Hand-over after the visit to the joint purchasing office of the city transport authorities.

Their tram and bus workshops want low driverless platforms to move bogies, axles and engines between bays. We would supply the differential drive wheel unit: two driven wheels side by side under a swivelling, lifting mounting face, steered by the difference in their speeds. Four units to a platform and 50 platforms a year make 200 units.

What each unit must do:
- Carry 1,000 kg at 2.5 km/h, on slopes up to 4 %.
- Lift its load 50 mm within a minute and hold it with the power off.
- Measure no more than 185 mm from floor to mounting face, lift down, with 15 mm of ground clearance.
- Turn 120° to either side inside a 400 mm circle.
- Keep both wheels loaded when one stands 10 mm higher; the floors are old concrete with rails let in.
- Weigh no more than 40 kg, for two fitters.

The platform gives us a flat plate with eight M5 screws on a 133 mm circle and pins of 5 and 3 mm, each 37 mm from the centre on opposite sides. It supplies 48 V (900 W at most per unit), a CAN bus and two stop channels. Either channel alone must take away the drive torque and set the wheel brakes, to PL d.

The halls have brake dust, wet floors and 5 to 40 °C: IP54. The cable entry will be kicked and pulled, so allow 500 N in any direction. A dead platform must be made towable with hand tools.

The tender scores ten years of upkeep above purchase price, so this is a premium product. Bearings and seals must be catalogue types, and the lift's wear parts must come out with the unit still on the platform.

We have the usual means of a drive builder: machining, grinding, gear cutting, sheet metal, welding and assembly, with suppliers for castings, forgings, extrusions, mouldings, prints, coatings and electronics.

---

**What a tonne asks of two wheels**

1. *Loads.* Each wheel bears 1,000 × 9.81 / 2 = 4.9 kN. On a 4 % slope, with rolling resistance taken as 2.5 %, the unit must pull about 660 N. That is 26 N m at each 160 mm wheel.

2. *Wheel diameter 160 mm.* A 200 mm wheel is taller than the 185 mm limit. One of 180 mm leaves 5 mm for all rocking and needs an eighth more torque. At 160 mm, 2.5 km/h is 83 rpm.

3. *Motor and gear.* A frameless 48 V servo of 1.2 N m drives a planetary reducer of ratio 32: 1.2 × 32 × 0.97 = 37 N m, with 61 N m at peak. The motor turns at 2,650 rpm. A spring-applied brake of 1.3 N m gives 42 N m at the wheel. The slope alone asks 16 N m.

**Getting a drive inside the turning circle**

4. *Reducer inside the wheel.* Motor, reducer and wheel placed end to end would measure 2 × (106 + 44.5 + 5 + 50) = 411 mm across, already outside the 400 mm circle. So the reducer lies within the wheel bearings, and the unit is 325 mm wide.

5. *The reducer only drives.* A hub reducer of this size carries about 350 kg on its output, and we need 500. The motor housing therefore runs on as a hollow 85 mm spindle, with two 61817 ball bearings 24.9 mm apart, one on each side of the tread's crown. With no side force they share the load as 2.7 and 2.2 kN. The reducer's output floats.

6. *Housing in aluminium 6061-T6.* It sheds the motor's heat and saves mass. The moment at its foot is 4.9 kN × 60.5 mm = 297 N m. Six M5 screws hold it, and the most loaded takes about 1.3 kN.

7. *Tread.* Polyurethane of 92 Shore A is moulded on a ductile iron core and crowned by 2.5 mm, so a tilted wheel does not run on its edge.

**Keeping both wheels on a bad floor**

8. *A rocking frame.* In a rigid unit, a 10 mm step would put the whole tonne on one wheel. Springs would need height that we lack. Instead the frame rocks 3° each way on two 20 mm pins at axle height: 262 × tan 3° = 13.7 mm between the wheels. At rest each pin presses its bush with 4,905 / (20 × 10) = 25 MPa.

9. *Frame.* Two S355 cross members carry the pins. Two 8 mm side plates close the frame, each with eight M6 bolts and two dowels.

**A lift and a swivel in the same height**

10. *Nested, not stacked.* The lift screw's top stands 142 mm above the floor. With the 63.5 mm swivel neck and 15 mm flange above it, the face would be at 220.5 mm. So the screw enters the hollow neck, the neck turns inside the lifting column, and the face stands at 169 mm.

11. *A trapezoidal screw.* Hydraulics would bring a pump and leaks, and a ball screw would hang the load on a brake alone. A Tr20 x 4 screw has a lead angle of 4.0° against a friction angle of 5.9° (friction 0.1), so at that friction it holds by itself. The bronze nut has least thread engaged with the lift down: 31 mm, at 11 MPa.

12. *Lift drive.* A flat gearmotor of 10 N m at 60 rpm works through gears of 17, 37 and 54 teeth: 10 × 54/17 × 0.95 = 30 N m. The tonne needs 22 N m at a friction of 0.17. The lift runs at 60 × 17/54 × 4 = 76 mm/min, or 40 s for the stroke.

13. *Guiding the column.* It slides in a 60 mm bush at the top of an iron barrel, and the nut's flange guides it below. At full lift their centres are 30.5 mm apart. The peak pull at the floor, 2 × 61 / 0.08 = 1,525 N, acts 102.5 mm below the flange. It puts 1,525 × 102.5 / 30.5 = 5.1 kN on the bush, or 7 MPa, and 6.7 kN on the flange. A key with two lugs takes only torque.

14. *Swivel.* Two 32906 taper roller bearings carry thrust and tilt. The wheels steer, so there is no steering motor, and their brakes hold the angle. A 10 mm pin meets a dog at 135° each way, which protects the vehicle's cable. At the wheels' rated torque it bears 121 / 0.0355 = 3.4 kN, and at their peak 200 / 0.0355 = 5.6 kN.

**Power, stop and cooling**

15. *Boards.* Three equal servo boards sit in the rear box, and a safety board with fuses and brake chopper sits in front. The platform's CAN bus ends at the lift's servo board. One stop channel feeds the gate drivers and the other enables them. Each also holds one of the two switches in series with every brake.

16. *Cables.* All power and signals enter by one M25 elbow. A 10 mm steel arm ties it to the cross member, because sheet alone should not take the knocks. The swivel encoder's 3 mm cable follows the lift in a rolling loop drawn at a radius of 12 mm.

17. *Air and dirt.* A 60 mm fan draws air through a louvre and filter, and the air leaves through the rear box's floor. Foam gaskets close the covers, and a rubber boot wipes the column and closes the gap round the rocking barrel.

**Making 200 a year**

- Turned, then milled: housings, wheel cores, face discs, barrel, column, neck and top flange. At this volume bar and tube spare us patterns.
- Ground: the column's outside, then hard chromed, and the spacer that sets the swivel bearings.
- Milled from block or laser blank: cross members, side plates, lift base and elbow arm.
- Gears: turned and hobbed.
- Covers: laser-cut and bent; the two boxes are welded before powder coating.
- Moulded: tread and boot. Printed in nylon: vent hood and filter frame.
- Bought: motors, reducers, brakes, encoders, bearings, seals, fan and gland.

**Assembly and service**

1. Build each wheel drive on the bench, with its side plate, brake and encoder.
2. Fit bushes, boot and sensor to the barrel; pin it between the cross members; bolt on the drives and top cover.
3. Build neck, flange, bearings and column as one unit and lower it into the barrel.
4. Turn the unit over. Fit key, nut, screw, gear, thrust bearing and base from below. They come out the same way, with the belly plate and front cover off. Platform and frame must both be propped, since the nut also holds the frame to the column.
5. Fit boards, harness and covers, then wheels, reducers and face discs.

**Check against the brief**

- 1,000 kg: the sums above cover pins, nut and housing screws; tread pressure and the swivel bearings' load under tilt have to be worked out, then the unit load-tested.
- 2.5 km/h and 4 % slope: met, 26 of 37 N m.
- Lift: met, 50 mm in 40 s of the 60 allowed. Holding unpowered: missed. Under vibration with fresh grease, friction may fall below 0.1, so the lift needs a spring-applied brake for at least 9,810 × 0.004 / 2π × 17/54 = 2.0 N m at the gearmotor's output, the load with no friction at all. The gearmotor ends 2.5 mm under the elbow's thread, so the brake can't sit on top of it. A second pinion on the idler, with brake, shaft, bearings and cable, has to be worked out and then tested under vibration.
- Height: met, 169 of 185 mm. Ground clearance: met unloaded, 17 mm under the belly screws against 15; to be measured under load, as the tyres give by an estimated millimetre.
- Turning: met, 135° each way for 120°, in a circle of about 352 mm for 400.
- Uneven floor: met, 13.7 mm for a 10 mm step, also with the lift fully down.
- Mass: 32.7 kg estimated, without the lift brake; to be weighed with it.
- Platform's screws and pins: met, eight 6 mm holes on 133 mm, and pin holes of 5 and 3 mm, each 37 mm out.
- 900 W: about 800 W when driving (2 × 333 W at the motor shafts, 85 % efficiency, plus brakes and fan); to be measured. Peak torque at full speed would draw about 1,300 W, so the servo boards need a power limit.
- Stop to PL d: two channels, which share their cables; to be assessed. One crushed cable could feed both from its 24 V wire, so each channel runs in its own screen, joined to the 24 V supply's minus: a short then takes the voltage off both.
- IP54 and 40 °C: to be tested, the fan's air path above all.
- 500 N on the cable entry: to be tested. The arm bears it, with about 4.5 kN on each of three M5 screws in the worst direction (proof load 8.2 kN in class 8.8), but the bought elbow's strength and its grip on the leads are not proven.
- Towing: missed until the swivel can be locked, then to be tested. Seven screws and a dowel free each wheel, but its face disc then turns against the reducer's standing output. A dead unit can rock fully even with the lift down. There is no quick release. With both wheels free nothing steers the swivel, so it needs a tow lock, still to be designed. For the tow the six rim screws must come out too, and the disc and its loose spacer stay off. The core's lip still stops the wheel coming off outward, but only the press fit keeps it from sliding inward, which the test must cover.
- Catalogue bearings and seals: missed in part. The guide bush is a standard diameter cut to length, and the boot and foam gaskets are made to our drawings. Will the purchasing office accept these?
- Wear parts out with the unit on the platform: met for nut, screw, key, gears and thrust bearing; missed for the guide bush and the boot, which come out upward once the column is out. Will the office accept removing the unit for that?
- Price and ten years' upkeep: not costed; the life of tread, bearings, nut and bushes has to be worked out first.

One trade-off and one more open point remain. Fully lowered, the face is 9 mm above the tyres and a full rock lifts a tyre by 7, so the unit drives at any height of the lift. That is why the top flange is 15 mm thick: one of 10 mm would leave only 4 mm, and the unit could drive only from 5 mm of lift upward. The price is 0.7 kg and longer platform screws. The swivel encoder's cable bends to an estimated 3.4 cable diameters at full rock. Flexing cables usually want 7.5 or more, so a thinner lead or a wider loop must be found, then put through a cycling test.

**No release on thread friction alone**

The lift brake is still missing from the model that follows. It holds up the release, because people work beside the load.

design.py (build123d, millimetres) builds the pieces and their assembly, and ends with product, the parts list, where each made piece names the folder of its shop programs. Its other words: bodies: what moves as one, the first standing still; joins: how the copies of a body hold; joints: a tree, each at 0 in the pose drawn; holds_by: the pair that keeps a setting, or hand, or load; stops: copies that meet at the end of a range; couples: gears, screws, belts and cables; rolls: how it runs on the floor; cables: drawn only; order: each copy with the way it comes from, and how far; show: about six seconds of the product at work; stands: false if it is held, hung or bolted down; mounted: what a wall, door or bench holds; along: threaded on before the wire is fixed; bends: pressed aside as the other moves; part_of: the larger machine; carries: the load of its use; yearly: how many are made in a year; spec: the ratings, loads, sizes and flows of such a product; drives: what moves each axis; tools: tool points with their payload; unit: two parts of one bought reducer or screw; tolerances: datums, sizes and fits that matter, by piece. Part 1 of 4:

FILE: design.py
"""Differential drive and steering module for guided vehicles: 1,000 kg, 2.5 km/h, 50 mm lift.

The front (cable elbow) is toward -x and the left wheel toward -y. The load goes from the top flange through
the swivel bearings, column, lift nut, lift screw, base, barrel, rocking pins, cross members and side plates
to the motor housings, whose spindles carry the wheel bearings and wheels. The reducers only drive.
"""
import math

from build123d import *


# ---- standard parts
PITCH = {2.5: 0.45, 3: 0.5, 4: 0.7, 5: 0.8, 6: 1, 8: 1.25}
TAP_DRILL = {2.5: 2.05, 3: 2.5, 4: 3.3, 5: 4.2, 6: 5, 8: 6.8}
CLEAR = {2.5: 2.9, 3: 3.4, 4: 4.5, 5: 5.5, 6: 6.6}
CAP_HEAD = {2.5: (4.5, 2), 3: (5.5, 2.5), 4: (7, 3), 5: (8.5, 4), 6: (10, 5)}  # ISO 4762: head, key
COUNTERBORE = {3: (6, 3.5), 4: (8, 6), 5: (9.5, 5), 6: (11, 6.5)}
WASHER = {4: (4.3, 9, 0.8), 6: (6.4, 12, 1.6)}  # ISO 7089
LOCK_WASHER = {3: (3.2, 7, 0.6), 5: (5.3, 9, 0.6)}  # DIN 6796 and DIN 9250 S, as their screws press them flat
LOW_HEAD = (8.5, 3.5, 3)  # DIN 7984 M5: head, height, key
PRESS_HOLE = {5: 4.98, 10: 9.98, 47: 46.96, 110: 109.98}  # P7 for dowels and taper cups, N7 for ball bearings
SINK = {4: 8.96, 5: 11.2}  # ISO 10642
CLINCH_HOLE, STANDOFF_D = 5.4, 4.2
DRILL_POINT, LEAD_IN = 140, 0.5

# ---- wheels; each piece's z points outward along the axle
WHEEL_D, WHEEL_W, TRACK = 160, 50, 262
AXLE_Z, WHEEL_AT = WHEEL_D / 2, (TRACK - WHEEL_W) / 2
CROWN, SHOULDER_R, CORE_D = 2.5, 3.5, 129
CREST_D, CREST_FROM, CREST_BEVEL = 144, 7, 2  # the tread is keyed round this crest of the core
CAVITY_D, CAVITY_L, CORE_LIP_D, CORE_SEAT_AT = 110, 2, 104, 5
WHEEL_BEARING = (85, 110, 13)  # 61817, one on each side of the tread's crown
SPACER_L, DISC_SPACER_L, SPACER_PLAY = 11.9, 5, 0.2
DISC_D, DISC_T, DISC_FACE_D, DISC_LAND = 128, 6.5, 121, 3.5
DISC_SPIGOT_L, DISC_PILOT_L, DISC_PILOT_PLAY = 2, 3, 0.12  # the pilot's play takes up the error in the dowel's place
RIM_PCD, RIM_SCREWS = 120, 6
HUB_PCD, HUB_PILOT_D, HUB_FLANGE_D, DOWEL_D = 31.5, 20, 40, 5  # ISO 9409-1-31.5-7-M5

# ---- frame
FRAME_X, FRAME_Y, FRAME_BOTTOM, FRAME_TOP = 62, 64, 21, 133.5
MEMBER_T, MEMBER_WEB, MEMBER_BAY = 25, 16, 90
GATE_W, GATE_TOP, INSIDE_R = 84, 57, 7  # the opening for the lift gears
WINDOW, WINDOW_Y, WINDOW_Z = (24, 26), 31, 111  # cable and air ways
SIDE_T, SIDE_X, SIDE_TOP, SIDE_BOTTOM, SIDE_R, SIDE_CORNER_R = 8, 61, 53, 52, 67, 8
BOLT_R, BOLT_ANGLES = 59, (25, 42.5)
SIDE_DOWEL, SIDE_DOWEL_DEPTH = (54, -10), 5
PLATE_SCREW_Y, PLATE_SCREW_Z, REAR_TOP_SCREW = 58, (38, 86), (50, 127)
TOP_SCREW = (56.5, 60)
BELLY_SCREW = (54, 53)

# ---- wheel drives
RECESS, HOUSING_L, HOUSING_D, FIN_D = 1.5, 78.5, 96, 104
HOUSING_AT = FRAME_Y + SIDE_T - RECESS
FINS_FROM, FINS_TO, GROOVE_AT, GROOVE_W, GROOVE_PITCH, GROOVES = 2, 35.5, 13.5, 3, 5.5, 4
SCALLOP_D, SCALLOP_DEPTH = 20, 1.5  # room for a socket on each frame bolt
SPINDLE_AT, SPINDLE_SHOULDER_D = WHEEL_AT + CORE_SEAT_AT - HOUSING_AT, 92
HOUSING_PCD, HOUSING_SCREWS = 86, 6
STATOR_D, STATOR_BORE, STACK_AT, STACK_L, END_TURN, END_TURN_D = 76, 45, 6.5, 13, 4.5, 72
MAGNET_RING, MAGNET_RING_AT = (30, 44, 15), 26
WEB_AT, WEB_T, WEB_HOLE = 25.5, 7.5, 18
SMALL_BEARING = (12, 21, 5)  # 6801
END_FLOAT, WAVE_WASHER = 0.6, (17, 20.8, 1.2)
SHAFT_AT, SHAFT_L, BRAKE_SEAT_D, BRAKE_FLAT, BRAKE_FLAT_L, INPUT_D, SHAFT_SHOULDER_D = 50, 70, 10, 4.5, 13, 10, 14.5
INPUT_KEY, INPUT_KEY_AT = (3, 3, 12, 1.8), 62  # DIN 6885: width, height, length, depth in the shaft
MAGNET = (6, 3)
BRAKE_D, BRAKE_L, BRAKE_PCD = 56, 14.5, 49
ENCODER_D, ENCODER_L, ENCODER_PCD, ENCODER_EAR_T = 26, 5, 33, 2
MOTOR_LEAD_R, MOTOR_LEAD_HOLE = 33, 9
LEAD_SLEEVE_BORE, LEAD_SLEEVE_OUT, MOTOR_LEAD_X, THERMISTOR_X = 7, 1, 0.8, -2.6  # a rubber sleeve lines that hole and stands out at both ends
RATIO, HUB_THREAD, ENCODER_THREAD = 32, 10, 5
SUN_D, SUN_HUB_D, SUN_FLOAT = 22, 18, 1  # the room round the sun, on the diameter
REDUCER_AT = HOUSING_AT + HOUSING_L
REDUCER_D, REDUCER_L, REDUCER_FLANGE, REDUCER_PCD, OUTPUT_AT = 64, 44.5, (92, 4), 75, 5

# ---- rocking cradle and lift drive
STROKE = 50
ROCK = 3
PIN_D, PIN_L, PIN_FLANGE, PIN_PCD = 20, 27, (40, 4), 30
ROCK_BUSH = (20, 23, 11.5, 30, 1.5)  # bore, outside, length, flange, flange thickness
BASE_Z, BASE_T = 24, 13
BASE_NOSE, NOSE_RELIEF = ((-68, 39, 8), (-116, 58, 7), (-110, 2, 7)), (-78, 1.5)  # corners; where the underside steps up, and by how much
ROCK_LUG = (60, 39)  # the base's ends meet the sides of the gates
DECK_Z = BASE_Z + BASE_T
BARREL_D, BARREL_X, BARREL_Y, BARREL_BLOCK_H = 113, 88.8, 74, 59
BARREL_NECK_D, BARREL_NECK_H, BARREL_COLLAR_D, BARREL_H, BARREL_BORE, BARREL_THROAT = 80, 90, 72, 102, 64, 60.5
GUIDE_BUSH = (60, 65, 12)  # wrapped bush with the diameters of ISO 3547, bought cut to length
KEY_SLOT_L = 87  # clears the key and the encoder's cable at the upper stop, and ends in the thick wall under the bush's seat
LEG_H, LEG_FROM, LEG_SCREW, GEAR_ROOM_D = 12, (28, 22), (38, 31), 86
SLEEVE, SLEEVE_IN_BASE = (6.4, 8, 5), 2  # hollow dowels round two leg screws
LEAD_D, LEAD, LEAD_ROOT_D, LEAD_FLANK, LEAD_PLAY, NUT_BORE, NUT_ROOT_D = 20, 4, 15.5, 15, 0.15, 16, 20.5  # Tr20x4, ISO 2904
SCREW_TAIL, SCREW_SEAT_D, SCREW_SEAT_AT, SCREW_COLLAR, THREAD_AT, SCREW_TOP = 9.5, 15, -2, (26, 13, 16), 22, 105
SCREW_HEX, SCREW_HEX_D, SCREW_HEX_AT, LEAD_RELIEF_D = 16, 18, 4.2, 15  # across flats and across the turned corners
HEX_PLAY = 0.2  # off the screw's flats; the torque centres the gear on the six corners
THRUST_BEARING = (15, 28, 4)  # AXK1528 with two washers
CIRCLIP = (11.5, 15, 1)  # DIN 471 for a shaft of 12
MODULE, GEAR_TEETH, IDLER_TEETH, PINION_TEETH, GEAR_W, BACKLASH = 1.5, 54, 37, 17, 10, 0.1
GEAR_Z, GEAR_HUB_D, GEAR_RECESS_D, GEAR_LEAD_IN, PINION_ANGLE = DECK_Z + 1, 26, 30, 0.3, 130
PINION_KEY, PINION_BORE, PINION_HUB_D, PINION_HUB_L = (4, 4, 18, 2.5), 12, 21, 9  # DIN 6885
IDLER_BUSH = (10, 12, 12, 18, 1)
IDLER_X = -MODULE * (GEAR_TEETH + IDLER_TEETH) / 2
PINION_X = IDLER_X + MODULE * (IDLER_TEETH + PINION_TEETH) / 2 * math.cos(math.radians(PINION_ANGLE))
PINION_Y = MODULE * (IDLER_TEETH + PINION_TEETH) / 2 * math.sin(math.radians(PINION_ANGLE))
POST_D, POST_L, POST_PCD, PINION_PIT_D = 8, 12, 44, 23
GEARMOTOR_D, GEARBOX_L, GEARMOTOR_L, GEARBOX_THREAD = 56, 26, 48, 8

# ---- column and swivel
FLANGE_D, FLANGE_T, FLANGE_TOP, FLANGE_PCD, FLANGE_HOLES = 150, 15, 169, 133, 8
FLANGE_DOWELS = ((-37, 5), (37, 3))  # x and diameter of the holes for the vehicle's two pins
FLANGE_Z = FLANGE_TOP - FLANGE_T
COLUMN_D, COLUMN_Z, COLUMN_L = 59.94, 56.5, 90
COLUMN_BORE, COLUMN_RIB_D, COLUMN_RIB = 47, 42, (58.5, 71.5)
TAPER_BEARING, LIP_SEAL = (30, 47, 12), (35, 47, 5)  # 32906
CONE_SPACER_D = 34
LOCKNUT, LOCKNUT_PITCH, LOCKNUT_PCD, SPANNER_HOLE = (30, 44, 6), 1.5, 37, 3.5  # M30x1.5
NUT_FLANGE, NUT_PILOT_L, NUT_BODY, NUT_PCD = (BARREL_BORE - 0.1, 8), 3, (30, 33.5), 53.5
NUT_RECESS_D, OVERTRAVEL = 28, 0.2
KEY_W, KEY_T, KEY_REACH, KEY_RING_D, KEY_FILLET, SLOT_CORNER_R = 14, 9, 36.5, 42, 3.5, 4.5
KEY_BEVEL = 3  # on the lugs' upper ends; the swivel encoder's cable bends down over the left one
LEAD_OUT_D, LEAD_OUT_AT, LEAD_SLIT = 6, 15, 3  # the swivel encoder's cable is laid into this keyhole from below
LEAD_BUSH, LEAD_BUSH_AT = (3.2, LEAD_OUT_D + 0.3, 3.5), 25
LEAD_DROP_Y, LEAD_BEND_R = -17, 9  # that cable's way down from the encoder, and its fixed bend inside the column
LOOP_W, LOOP_R, LOOP_LEAN = 28, 14.5, 18  # its rolling loop: width, radius out of the bush, and that bend's lean to the rear
CLIP_REACH, CLIP_T, CLIP_Z = 7, 2, 91  # the loop's fixed end
CLIP_SCREW = (LOOP_W + CLIP_REACH, CLIP_Z)
TWIN_SCREW, TWIN_OUT, TWIN_PITCH, TWIN_BORE = (0, 44), 10, 6, 5  # on each side plate; it keeps two cables off the lift's slot
NECK_HEAD, NECK_PILOT, NECK_PILOT_PLAY, NECK_PCD, NECK_SCREWS = (96, 7), (30, 3), 0.1, 72, 8
NECK_L, NECK_TAIL, NECK_FLAT, NECK_BORE = 63.5, (26, 6.5), 12.4, (22, 58)
NIPPLE_FLAT, NIPPLE_THREAD, GREASE_WAY_L = 43, 6, 35  # from a flat on the neck's head onto the lift screw
RING_ENCODER_L, RING_ENCODER_HUB_D = 6, 32.8
HUB_SET_SCREW, HUB_SCREW_PORT = (2.5, 3), 2.7  # clamps the encoder's hub on the neck's flat, through the column's set screw hole and a port in the encoder
SWIVEL, STOP_R, STOP_PIN, STOP_PIN_OUT = 135, 35.5, (10, 18), 5.5
DOG_D, DOG_T, DOG_SEAT_R, DOG_WRAP = 84, 5, 5.2, 125  # the column's stop dog; its hollow ends reach so many degrees round the pin
SENSOR, SENSOR_Z, SENSOR_SCREW = (38, 4, 72), 52, (15, 56)
BOOT_T, BOOT_RIM_D, BAND, BAND_Z, BAND_LUG = 1.5, 97, (0.7, 7), 132, (5.3, 10, 8)
BOOT_LIP_D, BOOT_FOLD_D, BOOT_RELIEF = 59.4, 89, (62, 12, 4.5)

# ---- sheet metal
SHEET_T, PLATE_T, GASKET_T, GASKET_GAP = 1.5, 3, 2.4, 1.6
COVER_SPACER, SLOT_SEAL_T = (4.3, 7), 3  # the spacers leave the foam squeezed by a third
TOP_Z, FLOOR_Z = FRAME_TOP + SHEET_T, FRAME_BOTTOM - SHEET_T
FRONT_X = -FRAME_X - PLATE_T
TOP_Y, EAR_Y, TOP_TAPER, TOP_HOLE_D, APRON_Z = 70, 80, (-52, -33), 88, 103
TOP_LIP_X, TOP_LIP_L, TOP_LIP_ANGLE = 67, 17, 60
APRON_NOTCH_Y, APRON_NOTCH_Z = 46, 115
COVER_X, COVER_Y, COVER_CORNER, NOSE_X, NOSE_Y = FRONT_X - GASKET_GAP, 67, -152, -168, 43
LID_Z, LID_BEND_X, LID_SLOPE, LID_SLOPE_L, LID_TAPER, LID_NOSE_Y, LID_SLOT_W = 118, -139, 24, 33, ((-112, 80), (-153, 69)), 47, 31
UPPER_SCREW, LOWER_SCREW, EAR_R, TAB_TOP, RELIEF = (73.5, 108.5), (77, 28.5), 7, 48, 2
FRONT_PLATE_Y, FRONT_PLATE_EAR_TOP, FRONT_PLATE_TOP = 70, 63, APRON_Z - 0.5
EDGE_STRIP_L = 18  # on the front plate's upper edge, where the cables cross it
TONGUE_Z, TONGUE_Y, WING_X, LEG_X, LEG_Y, LEG_BOTTOM = 114.5, 21, -97, -126, (41, 53), 41
ARM_T, ARM_SEAT, ARM_BEVEL, ARM_SCREW_PITCH, ARM_SCREW_Z, ARM_THREAD = 10, (20, 8), 2, 12, 106, 12.5  # the seat's reach and thickness at the elbow
ELBOW_X, ELBOW_Z, ELBOW_D, ELBOW_REACH, ELBOW_THREAD, ELBOW_BORE = -115, 135.5, 28.5, 40, 25, 21  # M25x1.5
GLAND_AF, GLAND_FROM, GLAND_HEX = 30, 18, (27, 37)
ELBOW_THREAD_L, ELBOW_NUT_T, GLAND_SEAL = 15, 3.5, (14, 8, 14)  # the seal's mouth, its depth, and the length
GLAND_LEADS = ((4, 0, 3.5), (4, -3, -2), (4.5, 3, -2))  # diameter, y and z of minus, plus and control
HOOD, HOOD_T, HOOD_Z, HOOD_CORNER, LOUVRE, LOUVRE_CORNER, SLATS, SLAT_T = 66, 4, 58, 6, 52, 11, 6, 1.2
SLAT_AT, SLAT_RISE = 3, 6
FAN, FAN_T, FAN_PITCH, FAN_OPENING, FILTER_T, FILTER_MAT_T, HOOD_POST, HOOD_PILOT_D = 60, 10, 50, 56, 5.5, 4, (7, 6.5), 2.3
REAR_PLATE_X, REAR_PLATE_Y, REAR_TOP, REAR_EAR_Z = 78, 70, 160, 143
BOX_X, BOX_END, BOX_Y = REAR_PLATE_X + PLATE_T + GASKET_GAP, 146, 69
REAR_BEND_X, REAR_LIP_L, REAR_TAPER = 139, 10, ((90, 80), (149, 72))
REAR_UPPER_SCREW = (74.5, 148.5)
REAR_LOWER_SCREW = (79, 28.5)
DUCT, DUCT_Z = (100, 88), 78
REAR_WINDOW, REAR_WINDOW_Z, GROMMET_T, GROMMET_LIP = (92, 22, 5), 108, 1, 2.5
OUTLET, OUTLET_PITCH, OUTLETS, OUTLET_MAT = (36, 2), 6, 15, (44, 96, 3)

# ---- boards; sockets are x, y and turn on the board
BOARD_T, BOARD_HOLE, BOARD_R = 1.6, 3.2, 2
SERVO_BOARD, SERVO_HOLES, SERVO_STANDOFF = (124, 36), (116, 22), 14
SERVO_Z = {"left": 82, "right": 42, "lift": 136}
SERVO_SOCKETS = {"power": (-56, 0, 90), "motor": (-24, -12.5, 0), "brake": (58, 0, 90), "encoder": (28, 14.5, 0),
                 "sensor": (45, 14.5, 0), "bus in": (28, -14.5, 0), "bus out": (45, -14.5, 0)}
SAFETY_BOARD, SAFETY_Z, SAFETY_HOLE_Y, SAFETY_STANDOFF = (112, 52), 51, (21, -4), 8
SAFETY_SOCKETS = {"left": (36.5, 20, 0), "right": (23.2, 20, 0), "lift": (-36.8, 20, 0), "supply": (8.2, 16, 0),
                  "control": (-7.7, 21.5, 0), "bus": (-22.7, 21.5, 0), "fan": (-50, -18, 90)}
SUPPLY_PIN_D, SUPPLY_PIN_PITCH, SUPPLY_PINS_BACK = 2.7, 7.2, 7.5  # XT60
PLUGS = {"power": (12, 8.6, 22), "motor": (17, 8.6, 22), "two": (6, 4.5, 8), "bus": (14, 4.5, 8), "signal": (10.5, 3.5, 5.6),
         "feed": (12, 20, 8.6), "supply": (16, 20, 8.4), "edge": (14, 9, 5)}  # socket with its plug


# ---------------------------------------------------------------- patterns and sections
def polar(r, angle):
    return r * math.cos(math.radians(angle)), r * math.sin(math.radians(angle))


def circle_of(count, pcd, start=0):
    return [polar(pcd / 2, start + 360 * k / count) for k in range(count)]


def corners(x, y):
    return [(x, y), (-x, y), (-x, -y), (x, -y)]


def both(y, z):
    return [(-y, z), (y, z)]


def at(points, z, flip=False):
    """Places on the level z, with their own z up or, flipped, down."""
    return [Pos(x, y, z) * Rot(180 * flip, 0, 0) for x, y in points]


def mirrored(half, axis):
    """A whole outline from its half; axis 0 mirrors the first coordinate, 1 the second."""
    return half + [tuple(-v if k == axis else v for k, v in enumerate(p)) for p in half[::-1]]


RIM_HOLES = circle_of(RIM_SCREWS, RIM_PCD, 90)
HUB_DOWEL, *HUB_HOLES = circle_of(8, HUB_PCD, 90)
BOLT_HOLES = [p for angle in BOLT_ANGLES for p in corners(*polar(BOLT_R, angle))]
SIDE_DOWELS = both(*SIDE_DOWEL)
HOUSING_HOLES = circle_of(HOUSING_SCREWS, HOUSING_PCD)
REDUCER_HOLES = circle_of(8, REDUCER_PCD, 22.5)
BRAKE_HOLES = circle_of(3, BRAKE_PCD, 30)
ENCODER_HOLES = circle_of(2, ENCODER_PCD)
PIN_HOLES = circle_of(4, PIN_PCD, 45)
PLATE_HOLES = [p for z in PLATE_SCREW_Z for p in both(PLATE_SCREW_Y, z)]
REAR_HOLES = PLATE_HOLES + both(*REAR_TOP_SCREW)
LEG_HOLES = corners(*LEG_SCREW)
GEARBOX_HOLES = circle_of(3, POST_PCD, PINION_ANGLE)
POST_HOLES = [(PINION_X + x, PINION_Y + y) for x, y in GEARBOX_HOLES]
SCALLOPS = [p for angle in BOLT_ANGLES for p in corners(*polar((FIN_D + SCALLOP_D) / 2 - SCALLOP_DEPTH, angle))]
ARM_HOLES = [(k * ARM_SCREW_PITCH, ARM_SCREW_Z) for k in (-1, 0, 1)]
SPANNER_HOLES, JAM_HOLES = circle_of(4, LOCKNUT_PCD, 45), circle_of(2, LOCKNUT_PCD)
NUT_HOLES = circle_of(6, NUT_PCD)
NECK_HOLES = circle_of(NECK_SCREWS, NECK_PCD, 22.5)
VEHICLE_HOLES = circle_of(FLANGE_HOLES, FLANGE_PCD)
FAN_HOLES = corners(FAN_PITCH / 2, FAN_PITCH / 2)
SERVO_POSTS = corners(SERVO_HOLES[0] / 2, SERVO_HOLES[1] / 2)
SAFETY_POSTS = [p for y in SAFETY_HOLE_Y for p in both(sum(LEG_Y) / 2, y)]


def outline(points, plane=Plane.XY):
    """A closed sketch through (x, y) or, with a corner radius, (x, y, r)."""
    if sum(a[0] * b[1] - b[0] * a[1] for a, b in zip(points, points[1:] + points[:1])) < 0:
        points = points[::-1]
    with BuildSketch(plane) as sketch:
        Polygon(*[p[:2] for p in points], align=None)
        for x, y, r in (p for p in points if len(p) > 2):
            fillet(sketch.vertices().sort_by_distance((x, y, 0))[0], r)
    return sketch.sketch


def half_section(profile):
    """The sketch of a turned piece, from (diameter, z)."""
    return outline([(d / 2, *rest) for d, *rest in profile], Plane.XZ)


def chamfered(*points):
    """A profile of (diameter, z); a third figure breaks that corner."""
    out = []
    for k, (d, z, *size) in enumerate(points):
        for other in (points[k - 1], points[(k + 1) % len(points)]) if size else ():
            share = size[0] / math.hypot((other[0] - d) / 2, other[1] - z)
            out.append((d + (other[0] - d) * share, z + (other[1] - z) * share))
        if not size:
            out.append((d, z))
    return out


def ring_section(bore, outside, z0, z1):
    return half_section([(bore, z0), (outside, z0), (outside, z1), (bore, z1)])


def bent_section(points, t, plane):
    """Sheet that lies to the left of the line through the points, bent at an inside radius of one thickness."""
    ways = [(Vector(b) - Vector(a)).normalized() for a, b in zip(points, points[1:])]
    face, back = [], []
    for p, u, v in zip(points, ways[:1] + ways, ways + ways[-1:]):
        q = Vector(p) + Vector(-u.Y - v.Y, u.X + v.X) * t / (1 + u.dot(v))
        radii = ((), ()) if u is v else ((2 * t,), (t,)) if u.cross(v).Z > 0 else ((t,), (2 * t,))
        face.append((*p, *radii[0]))
        back.append((q.X, q.Y, *radii[1]))
    return outline(face + back[::-1], plane)


def drill_depth(size, thread):
    return thread + 2 * PITCH[size]


def point_length(d):
    return d / 2 / math.tan(math.radians(DRILL_POINT / 2))


def blind_hole(d, depth, drill, drilled):
    """The room of a hole that enters at z = 0 toward -z: finished to d, and drilled on to a point."""
    with BuildPart() as room:
        steps = [(d, -depth), (drill, -depth)] if drill < d else []
        revolve(half_section([(0, 0), (d, 0), *steps, (drill, -drilled), (0, -drilled - point_length(drill))]), Axis.Z)
    return room.part


def tap_holes(places, size, thread):
    room = blind_hole(size, thread, TAP_DRILL[size], drill_depth(size, thread))
    add([place * room for place in places], mode=Mode.SUBTRACT)


def dowel_holes(places, d, depth):
    room = blind_hole(d, depth, round(d - 0.2, 1), depth + 0.7)
    add([place * room for place in places], mode=Mode.SUBTRACT)


def block(x, y, z, mode=Mode.ADD):
    """A box between the limits given for each axis."""
    add(Solid.make_box(*(abs(b - a) for a, b in (x, y, z)), Plane((min(x), min(y), min(z)))), mode=mode)


def gear_outline(teeth):
    """Involute teeth of 20 degrees, one centred on +x."""
    pitch_r, pressure = MODULE * teeth / 2, math.radians(20)
    base_r, tip_r, root_r = pitch_r * math.cos(pressure), pitch_r + MODULE, pitch_r - 1.25 * MODULE
    involute = lambda a: math.tan(a) - a
    half = lambda r: math.degrees((math.pi * MODULE / 2 - BACKLASH) / 2 / pitch_r + involute(pressure) - involute(math.acos(min(base_r / r, 1))))
    foot_r = max(base_r, root_r)
    radii = [foot_r + (tip_r - foot_r) * k / 4 for k in range(5)]
    with BuildSketch() as tooth:
        with BuildLine():
            for side in (-1, 1):
                Spline(*[polar(r, side * half(r)) for r in radii])
            Polyline(*[polar(r, side * half(foot_r)) for r, side in ((foot_r, -1), (root_r - 0.3, -1), (root_r - 0.3, 1), (foot_r, 1))])
            CenterArc((0, 0), tip_r, -half(tip_r), 2 * half(tip_r))
        make_face()
    with BuildSketch() as sketch:
        Circle(root_r)
        with PolarLocations(0, teeth):
            add(tooth.sketch)
    return sketch.sketch


def groove_width(d, inside):
    """Width of the trapezoidal thread's groove at a diameter."""
    return LEAD / 2 + LEAD_PLAY + (d - (LEAD_D - LEAD / 2)) * math.tan(math.radians(LEAD_FLANK)) * (-1 if inside else 1)


def thread_turn(root_d, open_d):
    """One right-hand turn of the lift thread's groove, from +x at z = 0."""
    sides = [(d, groove_width(d, root_d > open_d) / 2) for d in (root_d, open_d)]
    with BuildPart() as turn:
        with BuildLine():
            Helix(LEAD, LEAD, (LEAD_D - LEAD / 2) / 2)
        sweep(half_section(mirrored(sides, 1)), is_frenet=True)
    return turn.part


def keyway_top(bore, key):
    return bore / 2 + key[1] - key[3] + 0.3


# ---------------------------------------------------------------- wheels
RIM_PROFILE = chamfered((CORE_D, 0), (CORE_D, CREST_FROM), (CREST_D, CREST_FROM, CREST_BEVEL), (CREST_D, WHEEL_W - CREST_FROM, CREST_BEVEL),
                        (CORE_D, WHEEL_W - CREST_FROM), (CORE_D, WHEEL_W))


def make_tread():
    """Polyurethane of 92 Shore A, moulded on the blasted and primed core."""
    edge_r = WHEEL_D / 2 - CROWN
    with BuildPart() as tread:
        with BuildSketch(Plane.XZ) as section:
            with BuildLine():
                Polyline((edge_r, 0), *[(d / 2, z) for d, z in RIM_PROFILE], (edge_r, WHEEL_W))
                ThreePointArc((edge_r, WHEEL_W), (WHEEL_D / 2, WHEEL_W / 2), (edge_r, 0))
            make_face()
            fillet(section.vertices().group_by(Axis.X)[-1], SHOULDER_R)
        revolve(axis=Axis.Z)
    return tread.part


CORE_PROFILE = chamfered((CAVITY_D, 0, LEAD_IN), *RIM_PROFILE, (PRESS_HOLE[WHEEL_BEARING[1]], WHEEL_W, LEAD_IN),
                         (PRESS_HOLE[WHEEL_BEARING[1]], CORE_SEAT_AT), (CORE_LIP_D, CORE_SEAT_AT), (CORE_LIP_D, CAVITY_L), (CAVITY_D, CAVITY_L))
RIM_THREAD = 12


def make_wheel_core():
    with BuildPart() as core:
        revolve(half_section(CORE_PROFILE), Axis.Z)
        tap_holes(at(RIM_HOLES, WHEEL_W), 5, RIM_THREAD)
    return core.part


SPACERS = {"Bearing spacer": (CORE_LIP_D, WHEEL_BEARING[1] - SPACER_PLAY, SPACER_L), "Disc spacer": (CORE_LIP_D, WHEEL_BEARING[1] - SPACER_PLAY, DISC_SPACER_L),
           "Spindle spacer": (WHEEL_BEARING[0] + SPACER_PLAY, SPINDLE_SHOULDER_D, SPACER_L)}


def spacer_profile(bore, outside, length):
    return chamfered((bore, 0), (outside, 0), (outside, length, LEAD_IN), (bore, length))


def make_spacer(name):
    with BuildPart() as spacer:
        revolve(half_section(spacer_profile(*SPACERS[name])), Axis.Z)
    return spacer.part


def make_bearing_spacer():
    """Between the outer rings."""
    return make_spacer("Bearing spacer")


def make_disc_spacer():
    """Between the outboard outer ring and the face disc."""
    return make_spacer("Disc spacer")


def make_spindle_spacer():
    """Between the inner rings."""
    return make_spacer("Spindle spacer")


DISC_PROFILE = chamfered((0, -DISC_SPIGOT_L - DISC_PILOT_L), (HUB_PILOT_D - DISC_PILOT_PLAY, -DISC_SPIGOT_L - DISC_PILOT_L, LEAD_IN),
                         (HUB_PILOT_D - DISC_PILOT_PLAY, -DISC_SPIGOT_L), (WHEEL_BEARING[1] - 0.06, -DISC_SPIGOT_L, LEAD_IN), (WHEEL_BEARING[1] - 0.06, 0),
                         (DISC_D, 0), (DISC_D, DISC_LAND), (DISC_FACE_D, DISC_T), (0, DISC_T))


def make_face_disc():
    with BuildPart() as disc:
        revolve(half_section(DISC_PROFILE), Axis.Z)
        with Locations(*at(RIM_HOLES + HUB_HOLES, DISC_T)):
            CounterBoreHole(CLEAR[5] / 2, COUNTERBORE[5][0] / 2, LOW_HEAD[1])
        with Locations(HUB_DOWEL):
            Hole(PRESS_HOLE[DOWEL_D] / 2)
    return disc.part


# ---------------------------------------------------------------- wheel drives
FIN_GROOVES = [GROOVE_AT + GROOVE_PITCH * k for k in range(GROOVES)]
SEAT_FLOOR, REGISTER_D = WEB_AT + SMALL_BEARING[2] + END_FLOAT, HOUSING_D - 0.03
HOUSING_PROFILE = chamfered(
    (STATOR_D, 0, LEAD_IN), (REGISTER_D, 0, LEAD_IN), (REGISTER_D, FINS_FROM), (FIN_D, FINS_FROM, LEAD_IN),
    *[p for z in FIN_GROOVES for p in ((FIN_D, z), (HOUSING_D, z), (HOUSING_D, z + GROOVE_W), (FIN_D, z + GROOVE_W))],
    (FIN_D, FINS_TO, LEAD_IN), (SPINDLE_SHOULDER_D, FINS_TO), (SPINDLE_SHOULDER_D, SPINDLE_AT), (WHEEL_BEARING[0] - 0.03, SPINDLE_AT),
    (WHEEL_BEARING[0] - 0.03, HOUSING_L, LEAD_IN), (REDUCER_D, HOUSING_L, LEAD_IN), (REDUCER_D, WEB_AT + WEB_T), (WEB_HOLE, WEB_AT + WEB_T),
    (WEB_HOLE, SEAT_FLOOR), (SMALL_BEARING[1], SEAT_FLOOR), (SMALL_BEARING[1], WEB_AT, LEAD_IN),
    (END_TURN_D + 1, WEB_AT), (END_TURN_D + 1, STACK_AT + STACK_L), (STATOR_D, STACK_AT + STACK_L))
HOUSING_THREAD, REDUCER_THREAD = 11.5, 9.5


def make_motor_housing():
    """Its outer end is the wheel's spindle; the reducer lies in that, and its flange retains the wheel bearings."""
    with BuildPart() as housing:
        revolve(half_section(HOUSING_PROFILE), Axis.Z)
        with BuildSketch(), Locations(*SCALLOPS):
            Circle(SCALLOP_D / 2)
        extrude(amount=FINS_TO, mode=Mode.SUBTRACT)
        tap_holes(at(HOUSING_HOLES, 0, flip=True), 5, HOUSING_THREAD)
        tap_holes(at(REDUCER_HOLES, HOUSING_L), 4, REDUCER_THREAD)
    return housing.part


REAR_SEAT_END, FRONT_SEAT_AT = HOUSING_AT - SHAFT_AT, HOUSING_AT + WEB_AT - SHAFT_AT
JOURNAL_D, ROTOR_SEAT_D, ROTOR_SEAT_END = SMALL_BEARING[0] + 0.01, MAGNET_RING[0] - 0.06, MAGNET_RING_AT + MAGNET_RING[2]
SHAFT_PROFILE = chamfered(
    (0, 0), (BRAKE_SEAT_D - 0.04, 0, LEAD_IN), (BRAKE_SEAT_D - 0.04, REAR_SEAT_END - SMALL_BEARING[2] - LEAD_IN),
    (JOURNAL_D, REAR_SEAT_END - SMALL_BEARING[2] - LEAD_IN, LEAD_IN), (JOURNAL_D, REAR_SEAT_END), (SHAFT_SHOULDER_D, REAR_SEAT_END),
    (SHAFT_SHOULDER_D, MAGNET_RING_AT), (ROTOR_SEAT_D, MAGNET_RING_AT, LEAD_IN), (ROTOR_SEAT_D, ROTOR_SEAT_END),
    (MAGNET_RING[0] + 3, ROTOR_SEAT_END), (MAGNET_RING[0] + 3, ROTOR_SEAT_END + 2), (SHAFT_SHOULDER_D, ROTOR_SEAT_END + 2),
    (SHAFT_SHOULDER_D, FRONT_SEAT_AT), (JOURNAL_D, FRONT_SEAT_AT), (JOURNAL_D, FRONT_SEAT_AT + SMALL_BEARING[2] + LEAD_IN, LEAD_IN),
    (INPUT_D - 0.04, FRONT_SEAT_AT + SMALL_BEARING[2] + LEAD_IN), (INPUT_D - 0.04, SHAFT_L, LEAD_IN), (0, SHAFT_L))
MAGNET_POCKET_D = MAGNET[0] + 0.1


def make_rotor_shaft():
    with BuildPart() as shaft:
        revolve(half_section(SHAFT_PROFILE), Axis.Z)
        revolve(ring_section(0, MAGNET_POCKET_D, 0, MAGNET[1]), Axis.Z, mode=Mode.SUBTRACT)
        block((BRAKE_FLAT, BRAKE_SEAT_D), (-BRAKE_SEAT_D, BRAKE_SEAT_D), (0, BRAKE_FLAT_L), Mode.SUBTRACT)
        with BuildSketch(Plane.YZ.offset(INPUT_D / 2 - INPUT_KEY[3])), Locations((0, INPUT_KEY_AT)):
            SlotOverall(INPUT_KEY[2], INPUT_KEY[0], rotation=90)
        extrude(amount=INPUT_KEY[1], mode=Mode.SUBTRACT)
    return shaft.part


def side_plate_outline():
    with BuildSketch() as sketch:
        with Locations((0, (SIDE_TOP - SIDE_BOTTOM) / 2)):
            RectangleRounded(2 * SIDE_X, SIDE_TOP + SIDE_BOTTOM, SIDE_CORNER_R)
        with Locations((0, SIDE_R / 2)):
            SlotCenterToCenter(SIDE_R, 2 * SIDE_R, rotation=90, mode=Mode.INTERSECT)
    return sketch.sketch


def make_side_plate():
    """Also the motor's rear end shield; z = 0 is the inner face."""
    floor = SIDE_T - RECESS
    seats = chamfered((0, 0), (WEB_HOLE, 0), (WEB_HOLE, floor - SMALL_BEARING[2]), (SMALL_BEARING[1], floor - SMALL_BEARING[2]),
                      (SMALL_BEARING[1], floor, LEAD_IN), (HOUSING_D, floor), (HOUSING_D, SIDE_T), (0, SIDE_T))
    with BuildPart() as plate:
        extrude(side_plate_outline(), SIDE_T)
        revolve(half_section(seats), Axis.Z, mode=Mode.SUBTRACT)
        with Locations(*BOLT_HOLES):
            Hole(CLEAR[6] / 2)
        with Locations(*at(HOUSING_HOLES, 0, flip=True)):
            CounterSinkHole(CLEAR[5] / 2, SINK[5] / 2, counter_sink_angle=90)
        with Locations(*BRAKE_HOLES, TWIN_SCREW):
            Hole(3 / 2)
        with Locations((0, MOTOR_LEAD_R)):
            Hole(MOTOR_LEAD_HOLE / 2)
        dowel_holes(at(SIDE_DOWELS, 0, flip=True), DOWEL_D, SIDE_DOWEL_DEPTH)
    return plate.part


# ---------------------------------------------------------------- frame
MEMBER_BOTTOM, MEMBER_TOP = FRAME_BOTTOM - AXLE_Z, FRAME_TOP - AXLE_Z
MEMBER_BOLTS = [(z, FRAME_X - x) for x, z in BOLT_HOLES if x > 0]
MEMBER_DOWEL = (SIDE_DOWEL[1], FRAME_X - SIDE_DOWEL[0])
MEMBER_THREAD, MEMBER_DOWEL_DEPTH = {3: 7.5, 4: 8, 5: 13, 6: 12.5}, 8


def member_outline():
    return outline(mirrored([(GATE_W / 2, GATE_TOP - AXLE_Z, INSIDE_R), (GATE_W / 2, MEMBER_BOTTOM), (FRAME_Y, MEMBER_BOTTOM), (FRAME_Y, MEMBER_TOP)], 0))


def member_windows():
    with BuildSketch() as sketch, Locations(*both(WINDOW_Y, WINDOW_Z - AXLE_Z)):
        RectangleRounded(*WINDOW, INSIDE_R)
    return sketch.sketch


def boot_relief():
    with BuildSketch(Plane.XZ.offset(-MEMBER_TOP)) as sketch, Locations((0, MEMBER_WEB + 2)):
        SlotOverall(*BOOT_RELIEF[:2])
    return sketch.sketch


def make_cross_member():
    """The origin is on the rocking axis in the outer face; z points into the frame and y up."""
    with BuildPart() as member:
        extrude(member_outline(), MEMBER_T)
        block((-MEMBER_BAY / 2, MEMBER_BAY / 2), (MEMBER_BOTTOM, MEMBER_TOP), (MEMBER_WEB, MEMBER_T), Mode.SUBTRACT)
        extrude(member_windows(), MEMBER_T, mode=Mode.SUBTRACT)
        extrude(boot_relief(), BOOT_RELIEF[2], dir=(0, -1, 0), mode=Mode.SUBTRACT)
        Hole(PIN_D / 2)
        chamfer(member.edges(Select.LAST).filter_by(GeomType.CIRCLE).sort_by(Axis.Z)[0], LEAD_IN)
        with Locations(*[(y, z - AXLE_Z) for y, z in ARM_HOLES]):
            Hole(CLEAR[5] / 2)
        tap_holes(at(PIN_HOLES, 0, flip=True), 4, MEMBER_THREAD[4])
        tap_holes(at([(y, z - AXLE_Z) for y, z in REAR_HOLES], 0, flip=True), 5, MEMBER_THREAD[5])
        for side in (-1, 1):
            tap_holes([Pos(side * FRAME_Y, *p) * Rot(0, side * 90, 0) for p in MEMBER_BOLTS], 6, MEMBER_THREAD[6])
            dowel_holes([Pos(side * FRAME_Y, *MEMBER_DOWEL) * Rot(0, side * 90, 0)], PRESS_HOLE[DOWEL_D], MEMBER_DOWEL_DEPTH)
            tap_holes([Pos(side * TOP_SCREW[1], MEMBER_TOP, FRAME_X - TOP_SCREW[0]) * Rot(-90, 0, 0),
                       Pos(side * BELLY_SCREW[1], MEMBER_BOTTOM, FRAME_X - BELLY_SCREW[0]) * Rot(90, 0, 0)], 3, MEMBER_THREAD[3])
    return member.part


PIN_PROFILE = chamfered((0, -PIN_L), (PIN_D - 0.04, -PIN_L, 1), (PIN_D - 0.04, 0), (PIN_FLANGE[0], 0), (*PIN_FLANGE, LEAD_IN), (0, PIN_FLANGE[1]))


def make_rocking_pin():
    with BuildPart() as pin:
        revolve(half_section(PIN_PROFILE), Axis.Z)
        with Locations(*PIN_HOLES):
            Hole(CLEAR[4] / 2)
    return pin.part


# ---------------------------------------------------------------- cradle and lift
BARREL_STEP, GUIDE_BUSH_AT = COLUMN_Z + STROKE + OVERTRAVEL - DECK_Z, BARREL_H - GUIDE_BUSH[2]
BARREL_PROFILE = chamfered(
    (GEAR_ROOM_D, 0), (BARREL_D, 0), (BARREL_D, BARREL_BLOCK_H, 1), (BARREL_NECK_D, BARREL_BLOCK_H), (BARREL_NECK_D, BARREL_NECK_H), (BARREL_COLLAR_D, BARREL_NECK_H),
    (BARREL_COLLAR_D, BARREL_H, LEAD_IN), (GUIDE_BUSH[1], BARREL_H, LEAD_IN), (GUIDE_BUSH[1], GUIDE_BUSH_AT), (BARREL_THROAT, GUIDE_BUSH_AT),
    (BARREL_THROAT, BARREL_STEP), (BARREL_BORE, BARREL_STEP), (BARREL_BORE, LEG_H, LEAD_IN), (GEAR_ROOM_D, LEG_H))
KEY_SLOT_W, BUSH_SEAT_DEPTH, LEG_THREAD, SENSOR_THREAD = KEY_W + 0.08, 10.5, 15, 5


def key_slot():
    """Open to the foot; x is across the slot and y is the height."""
    with BuildSketch() as sketch:
        RectangleRounded(KEY_SLOT_W, KEY_SLOT_L, SLOT_CORNER_R, align=(Align.CENTER, Align.MIN))
    return sketch.sketch


def make_barrel():
    """Guides the column in its bush and the nut's flange in its bore, whose end is the upper stop. It rocks on the two pins and stands on four legs."""
    with BuildPart() as barrel:
        revolve(half_section(BARREL_PROFILE), Axis.Z)
        block((-BARREL_X / 2, BARREL_X / 2), (-BARREL_Y / 2, BARREL_Y / 2), (0, BARREL_H), Mode.INTERSECT)
        block((-LEG_FROM[0], LEG_FROM[0]), (-BARREL_Y, BARREL_Y), (0, LEG_H), Mode.SUBTRACT)
        block((-BARREL_X, BARREL_X), (-LEG_FROM[1], LEG_FROM[1]), (0, LEG_H), Mode.SUBTRACT)
        extrude(Plane.XZ * key_slot(), BARREL_Y, both=True, mode=Mode.SUBTRACT)
        with Locations(*[Pos(side * BARREL_X / 2, 0, AXLE_Z - DECK_Z) * Rot(0, 90, 0) for side in (-1, 1)]):
            Hole(ROCK_BUSH[1] / 2, BUSH_SEAT_DEPTH)
        tap_holes(at(LEG_HOLES, 0, flip=True), 6, LEG_THREAD)
        with Locations(*LEG_HOLES[::2]):
            Hole(SLEEVE[1] / 2, SLEEVE[2] - SLEEVE_IN_BASE + 0.5)
        tap_holes([Pos(x, BARREL_Y / 2, z - DECK_Z) * Rot(-90, 0, 0) for x, z in both(*SENSOR_SCREW)], 3, SENSOR_THREAD)
        tap_holes([Pos(CLIP_SCREW[0], -BARREL_Y / 2, CLIP_SCREW[1] - DECK_Z) * Rot(90, 0, 0)], 3, SENSOR_THREAD)
    return barrel.part


def base_outline():
    x, y = ROCK_LUG
    return outline([(x, -y, 3), (x, y, 3), *BASE_NOSE, (-x, -y, 3)])


def make_lift_base():
    """The ball bearing's outer ring floats in its H7 seat, so the needle bearing takes all the thrust."""
    bore, seat = SMALL_BEARING[1], BASE_T + SCREW_SEAT_AT
    with BuildPart() as base:
        extrude(base_outline(), BASE_T)
        revolve(half_section([(0, 0), (bore + 2 * LEAD_IN, 0), (bore, LEAD_IN), (bore, seat),
                              (WEB_HOLE, seat), (WEB_HOLE, BASE_T), (0, BASE_T)]), Axis.Z, mode=Mode.SUBTRACT)
        for size, points in ((6, LEG_HOLES), (4, POST_HOLES)):
            with Locations(*at(points, 0, flip=True)):
                CounterBoreHole(CLEAR[size] / 2, COUNTERBORE[size][0] / 2, COUNTERBORE[size][1])
        with Locations(*at(LEG_HOLES[::2], BASE_T)):
            Hole(SLEEVE[1] / 2, SLEEVE_IN_BASE)
        with Locations((IDLER_X, 0)):
            Hole(8 / 2)
        with Locations((PINION_X, PINION_Y)):
            Hole(PINION_PIT_D / 2)
        block((NOSE_X, NOSE_RELIEF[0]), (-FRAME_Y, FRAME_Y), (0, NOSE_RELIEF[1]), Mode.SUBTRACT)
    return base.part


CLIP_AT = SCREW_SEAT_AT - SMALL_BEARING[2]
CLIP_GROOVE = (CLIP_AT - CIRCLIP[2] - 0.1, CLIP_AT)
SCREW_PROFILE = chamfered(
    (0, -SCREW_TAIL), (JOURNAL_D, -SCREW_TAIL, 0.3), (JOURNAL_D, CLIP_GROOVE[0]), (CIRCLIP[0], CLIP_GROOVE[0]), (CIRCLIP[0], CLIP_AT), (JOURNAL_D, CLIP_AT),
    (JOURNAL_D, SCREW_SEAT_AT), (SCREW_SEAT_D - 0.04, SCREW_SEAT_AT, 0.3), (SCREW_SEAT_D - 0.04, SCREW_HEX_AT), (SCREW_HEX_D, SCREW_HEX_AT, LEAD_IN),
    (SCREW_HEX_D, SCREW_COLLAR[1]), SCREW_COLLAR[:2], (SCREW_COLLAR[0], SCREW_COLLAR[2]), (LEAD_RELIEF_D, SCREW_COLLAR[2]), (LEAD_RELIEF_D, THREAD_AT),
    (LEAD_D, THREAD_AT), (LEAD_D, SCREW_TOP, 2.5), (0, SCREW_TOP))


def hexagon(flats):
    with BuildSketch() as sketch:
        RegularPolygon(flats / 2, 6, major_radius=False)
    return sketch.sketch


def make_lift_screw():
    """z = 0 is the top of the lift base; the groove crosses +x at whole leads from there. The nut lands on the collar, so the lower stop pulls on no bearing."""
    with BuildPart() as screw:
        revolve(half_section(SCREW_PROFILE), Axis.Z)
        with BuildSketch(Plane.XY.offset(SCREW_HEX_AT)):
            Circle(SCREW_COLLAR[0] / 2)
            add(hexagon(SCREW_HEX - HEX_PLAY), mode=Mode.SUBTRACT)
        extrude(amount=SCREW_COLLAR[1] - SCREW_HEX_AT, mode=Mode.SUBTRACT)
        turn = thread_turn(LEAD_ROOT_D, LEAD_D + 0.4)
        for k in range(THREAD_AT // LEAD, SCREW_TOP // LEAD + 1):
            add(Pos(0, 0, k * LEAD) * turn, mode=Mode.SUBTRACT, clean=False)
    return screw.part


NUT_THREAD_AT = DECK_Z + SCREW_COLLAR[2] + OVERTRAVEL - COLUMN_Z
NUT_PHASE = (DECK_Z + LEAD / 2 - COLUMN_Z) % LEAD
NUT_PROFILE = chamfered((NUT_RECESS_D, -NUT_FLANGE[1], LEAD_IN), (NUT_FLANGE[0], -NUT_FLANGE[1], 0.3), (NUT_FLANGE[0], 0, 0.3), (COLUMN_BORE - 0.06, 0),
                        (COLUMN_BORE - 0.06, NUT_PILOT_L, LEAD_IN), (NUT_BODY[0], NUT_PILOT_L), (*NUT_BODY, LEAD_IN), (NUT_BORE, NUT_BODY[1], LEAD_IN),
                        (NUT_BORE, NUT_THREAD_AT, LEAD_IN), (NUT_RECESS_D, NUT_THREAD_AT))

def make_lift_nut():
    """z = 0 is the face that carries the column; the flange's rim is the column's lower guide."""
    with BuildPart() as nut:
        revolve(half_section(NUT_PROFILE), Axis.Z)
        with Locations(*at(NUT_HOLES, -NUT_FLANGE[1], flip=True)):
            CounterBoreHole(CLEAR[3] / 2, COUNTERBORE[3][0] / 2, COUNTERBORE[3][1], NUT_FLANGE[1])
        turn = thread_turn(NUT_ROOT_D, NUT_BORE - 0.4)
        for k in range(-2, int(NUT_BODY[1]) // LEAD + 1):
            add(Pos(0, 0, NUT_PHASE + k * LEAD) * turn, mode=Mode.SUBTRACT, clean=False)
    return nut.part


def tip_d(teeth):
    return MODULE * (teeth + 2)


GEAR_FLOOR, GEAR_HUB_TOP = DECK_Z + THRUST_BEARING[2] - GEAR_Z, DECK_Z + SCREW_COLLAR[1] - GEAR_Z
GEAR_PROFILE = chamfered((GEAR_RECESS_D, 0), (tip_d(GEAR_TEETH), 0), (tip_d(GEAR_TEETH), GEAR_W), (GEAR_HUB_D, GEAR_W), (GEAR_HUB_D, GEAR_HUB_TOP, LEAD_IN),
                         (SCREW_HEX - 0.2, GEAR_HUB_TOP, LEAD_IN), (SCREW_HEX - 0.2, GEAR_FLOOR), (GEAR_RECESS_D, GEAR_FLOOR))
IDLER_PROFILE = chamfered((IDLER_BUSH[1], 0, GEAR_LEAD_IN), (tip_d(IDLER_TEETH), 0), (tip_d(IDLER_TEETH), GEAR_W), (IDLER_BUSH[1], GEAR_W, GEAR_LEAD_IN))
PINION_PROFILE = chamfered((PINION_BORE, -PINION_HUB_L, GEAR_LEAD_IN), (PINION_HUB_D, -PINION_HUB_L, LEAD_IN), (PINION_HUB_D, 0), (tip_d(PINION_TEETH), 0),
                           (tip_d(PINION_TEETH), GEAR_W), (PINION_BORE, GEAR_W, GEAR_LEAD_IN))


def spur_gear(profile, teeth):
    teeth_outline = gear_outline(teeth)
    with BuildPart() as gear:
        revolve(half_section([(min(d, MODULE * (teeth - 3)), z) for d, z in profile]), Axis.Z)
        with BuildSketch():
            add(teeth_outline)
            Circle(MODULE * (teeth - 4) / 2, mode=Mode.SUBTRACT)
        extrude(amount=GEAR_W)
    return gear.part


def make_screw_gear():
    with BuildPart() as gear:
        add(spur_gear(GEAR_PROFILE, GEAR_TEETH))
        extrude(hexagon(SCREW_HEX), GEAR_HUB_TOP, mode=Mode.SUBTRACT)
    return gear.part


def make_idler_gear():
    return spur_gear(IDLER_PROFILE, IDLER_TEETH)


def make_pinion():
    with BuildPart() as pinion:
        add(spur_gear(PINION_PROFILE, PINION_TEETH))
        block((0, keyway_top(PINION_BORE, PINION_KEY)), (-PINION_KEY[0] / 2, PINION_KEY[0] / 2), (-PINION_HUB_L, GEAR_W), Mode.SUBTRACT)
    return pinion.part


CUP_SEAT_D, CUP_SEAT_AT, DOG_AT = PRESS_HOLE[COLUMN_BORE], COLUMN_RIB[0] - TAPER_BEARING[2], COLUMN_L - DOG_T
COLUMN_PROFILE = chamfered((COLUMN_BORE, 0, LEAD_IN), (COLUMN_D, 0, LEAD_IN), (COLUMN_D, DOG_AT), (DOG_D, DOG_AT), (DOG_D, COLUMN_L, 0.3), (CUP_SEAT_D, COLUMN_L, 0.3),
                           (CUP_SEAT_D, COLUMN_RIB[1]), (COLUMN_RIB_D, COLUMN_RIB[1]), (COLUMN_RIB_D, COLUMN_RIB[0]), (CUP_SEAT_D, COLUMN_RIB[0]),
                           (CUP_SEAT_D, CUP_SEAT_AT), (COLUMN_BORE, CUP_SEAT_AT - 1))
RING_ENCODER_Z = FLANGE_Z - NECK_L
SET_SCREW_AT = RING_ENCODER_Z + RING_ENCODER_L / 2 - COLUMN_Z
KEY_NOTCH_H, COLUMN_THREAD = NUT_PILOT_L + KEY_T + 0.1, 7


def dog_outline():
    """The column's top: round where the stop pin passes, with the dog toward +y."""
    end = SWIVEL - 90 - math.degrees((DOG_SEAT_R - STOP_PIN[0] / 2) / STOP_R)
    root, middle, tip = (Vector(polar(STOP_R, end)) + Vector(polar(DOG_SEAT_R, end + 180 - k * DOG_WRAP / 2)) for k in range(3))
    rim = tip.normalized() * (DOG_D / 2 + 0.5)
    with BuildSketch() as sketch:
        with BuildLine():
            ThreePointArc(root, middle, tip)
            Line(tip, rim)
            mirror(about=Plane.YZ)
            ThreePointArc(rim, (0, rim.length), (-rim.X, rim.Y))
            ThreePointArc(root, (0, -root.length), (-root.X, root.Y))
        make_face()
    return sketch.sketch


def make_column():
    with BuildPart() as column:
        revolve(half_section(COLUMN_PROFILE), Axis.Z)
        with BuildSketch(Plane.XY.offset(DOG_AT)):
            Circle(DOG_D)
            add(dog_outline(), mode=Mode.SUBTRACT)
        extrude(amount=DOG_T, mode=Mode.SUBTRACT)
        block((-KEY_W / 2, KEY_W / 2), (-COLUMN_D, COLUMN_D), (0, KEY_NOTCH_H), Mode.SUBTRACT)
        for d, z, side in ((LEAD_OUT_D, LEAD_OUT_AT, -1), (4, SET_SCREW_AT, 1)):
            with Locations(Plane((0, side * DOG_D / 2, z), (0, 0, -1), (0, side, 0))):
                Hole(d / 2, DOG_D / 2)
        block((-LEAD_SLIT / 2, LEAD_SLIT / 2), (-COLUMN_D, 0), (0, LEAD_OUT_AT), Mode.SUBTRACT)
        tap_holes(at(NUT_HOLES, 0, flip=True), 3, COLUMN_THREAD)
    return column.part


def guide_key_outline():
    with BuildSketch() as sketch:
        Circle(KEY_RING_D / 2)
        Rectangle(KEY_W - 0.02, 2 * KEY_REACH)
        fillet(sketch.vertices().filter_by(lambda v: 1 < abs(v.Y) < KEY_RING_D / 2), KEY_FILLET)
    return sketch.sketch


def make_guide_key():
    """Its two lugs pass through the column's foot into the barrel's slots, and take only torque."""
    with BuildPart() as key:
        extrude(guide_key_outline(), KEY_T)
        chamfer(key.edges().filter_by(Axis.X).group_by(Axis.Z)[-1], KEY_BEVEL)
        Hole(NUT_BODY[0] / 2 + 0.1)
    return key.part


UPPER_BEARING_Z, LOWER_BEARING_Z = COLUMN_Z + COLUMN_RIB[1], COLUMN_Z + COLUMN_RIB[0] - TAPER_BEARING[2]
NECK_SHOULDER = UPPER_BEARING_Z + TAPER_BEARING[2] - FLANGE_Z
NECK_THREAD = (NECK_TAIL[1] - NECK_L, LOWER_BEARING_Z + 2 - FLANGE_Z)  # M30x1.5
NECK_PROFILE = chamfered(
    (NECK_BORE[0], -NECK_L), (NECK_TAIL[0] - 0.05, -NECK_L, LEAD_IN), (NECK_TAIL[0] - 0.05, NECK_THREAD[0]), (TAPER_BEARING[0], NECK_THREAD[0], 1),
    (TAPER_BEARING[0], NECK_SHOULDER), (LIP_SEAL[0], NECK_SHOULDER, LEAD_IN), (LIP_SEAL[0], -NECK_HEAD[1]), (NECK_HEAD[0], -NECK_HEAD[1], LEAD_IN),
    (NECK_HEAD[0], 0), (NECK_PILOT[0] - NECK_PILOT_PLAY, 0), (NECK_PILOT[0] - NECK_PILOT_PLAY, NECK_PILOT[1], LEAD_IN), (0, NECK_PILOT[1]),
    (0, NECK_BORE[1] - NECK_L + point_length(NECK_BORE[0])), (NECK_BORE[0], NECK_BORE[1] - NECK_L))
NIPPLE = Pos(0, NIPPLE_FLAT, -NECK_HEAD[1] / 2) * Rot(-90, 0, 0)


def make_neck():
    """The swivel's spindle; z = 0 is the face under the top flange, and the lift screw enters its bore. The pilot centres the flange and the stop pin clocks it."""
    with BuildPart() as neck:
        revolve(half_section(NECK_PROFILE), Axis.Z)
        with Locations(*at(NECK_HOLES, -NECK_HEAD[1], flip=True)):
            CounterSinkHole(CLEAR[5] / 2, SINK[5] / 2, counter_sink_angle=90)
        with Locations((0, -STOP_R)):
            Hole(PRESS_HOLE[STOP_PIN[0]] / 2)
        block((-NECK_HEAD[0], NECK_HEAD[0]), (NIPPLE_FLAT, NECK_HEAD[0]), (-NECK_HEAD[1], 0), Mode.SUBTRACT)
        block((-NECK_TAIL[0], NECK_TAIL[0]), (NECK_FLAT, NECK_TAIL[0]), (-NECK_L, NECK_THREAD[0]), Mode.SUBTRACT)
        add(NIPPLE * blind_hole(4, NIPPLE_THREAD, TAP_DRILL[4], GREASE_WAY_L), mode=Mode.SUBTRACT)
    return neck.part


CONE_SPACER = (TAPER_BEARING[0] + SPACER_PLAY, CONE_SPACER_D, COLUMN_RIB[1] - COLUMN_RIB[0])


def make_cone_spacer():
    """Between the swivel bearings' cones; ground to suit each pair and column, for 0 to 0.02 of preload."""
    with BuildPart() as spacer:
        revolve(half_section(spacer_profile(*CONE_SPACER)), Axis.Z)
    return spacer.part


LOCKNUT_PROFILE = chamfered((LOCKNUT[0], 0), (LOCKNUT[1], 0), (LOCKNUT[1], LOCKNUT[2], LEAD_IN), (LOCKNUT[0], LOCKNUT[2]))


def make_locknut():
    """Clamps both cones and their spacer against the neck's shoulder. A pin socket from the column's foot tightens it to 40 N m, and two screws jam it."""
    with BuildPart() as nut:
        revolve(half_section(LOCKNUT_PROFILE), Axis.Z)
        for points, d in ((SPANNER_HOLES, SPANNER_HOLE), (JAM_HOLES, 3)):
            with Locations(*points):
                Hole(d / 2)
    return nut.part


FLANGE_PROFILE = chamfered((0, 0), (FLANGE_D, 0, LEAD_IN), (FLANGE_D, FLANGE_T, LEAD_IN), (0, FLANGE_T))
FLANGE_THREAD, FLANGE_RECESS, STOP_SEAT = 6.3, NECK_PILOT[1] + 0.5, STOP_PIN[1] - STOP_PIN_OUT - NECK_HEAD[1] + 0.3
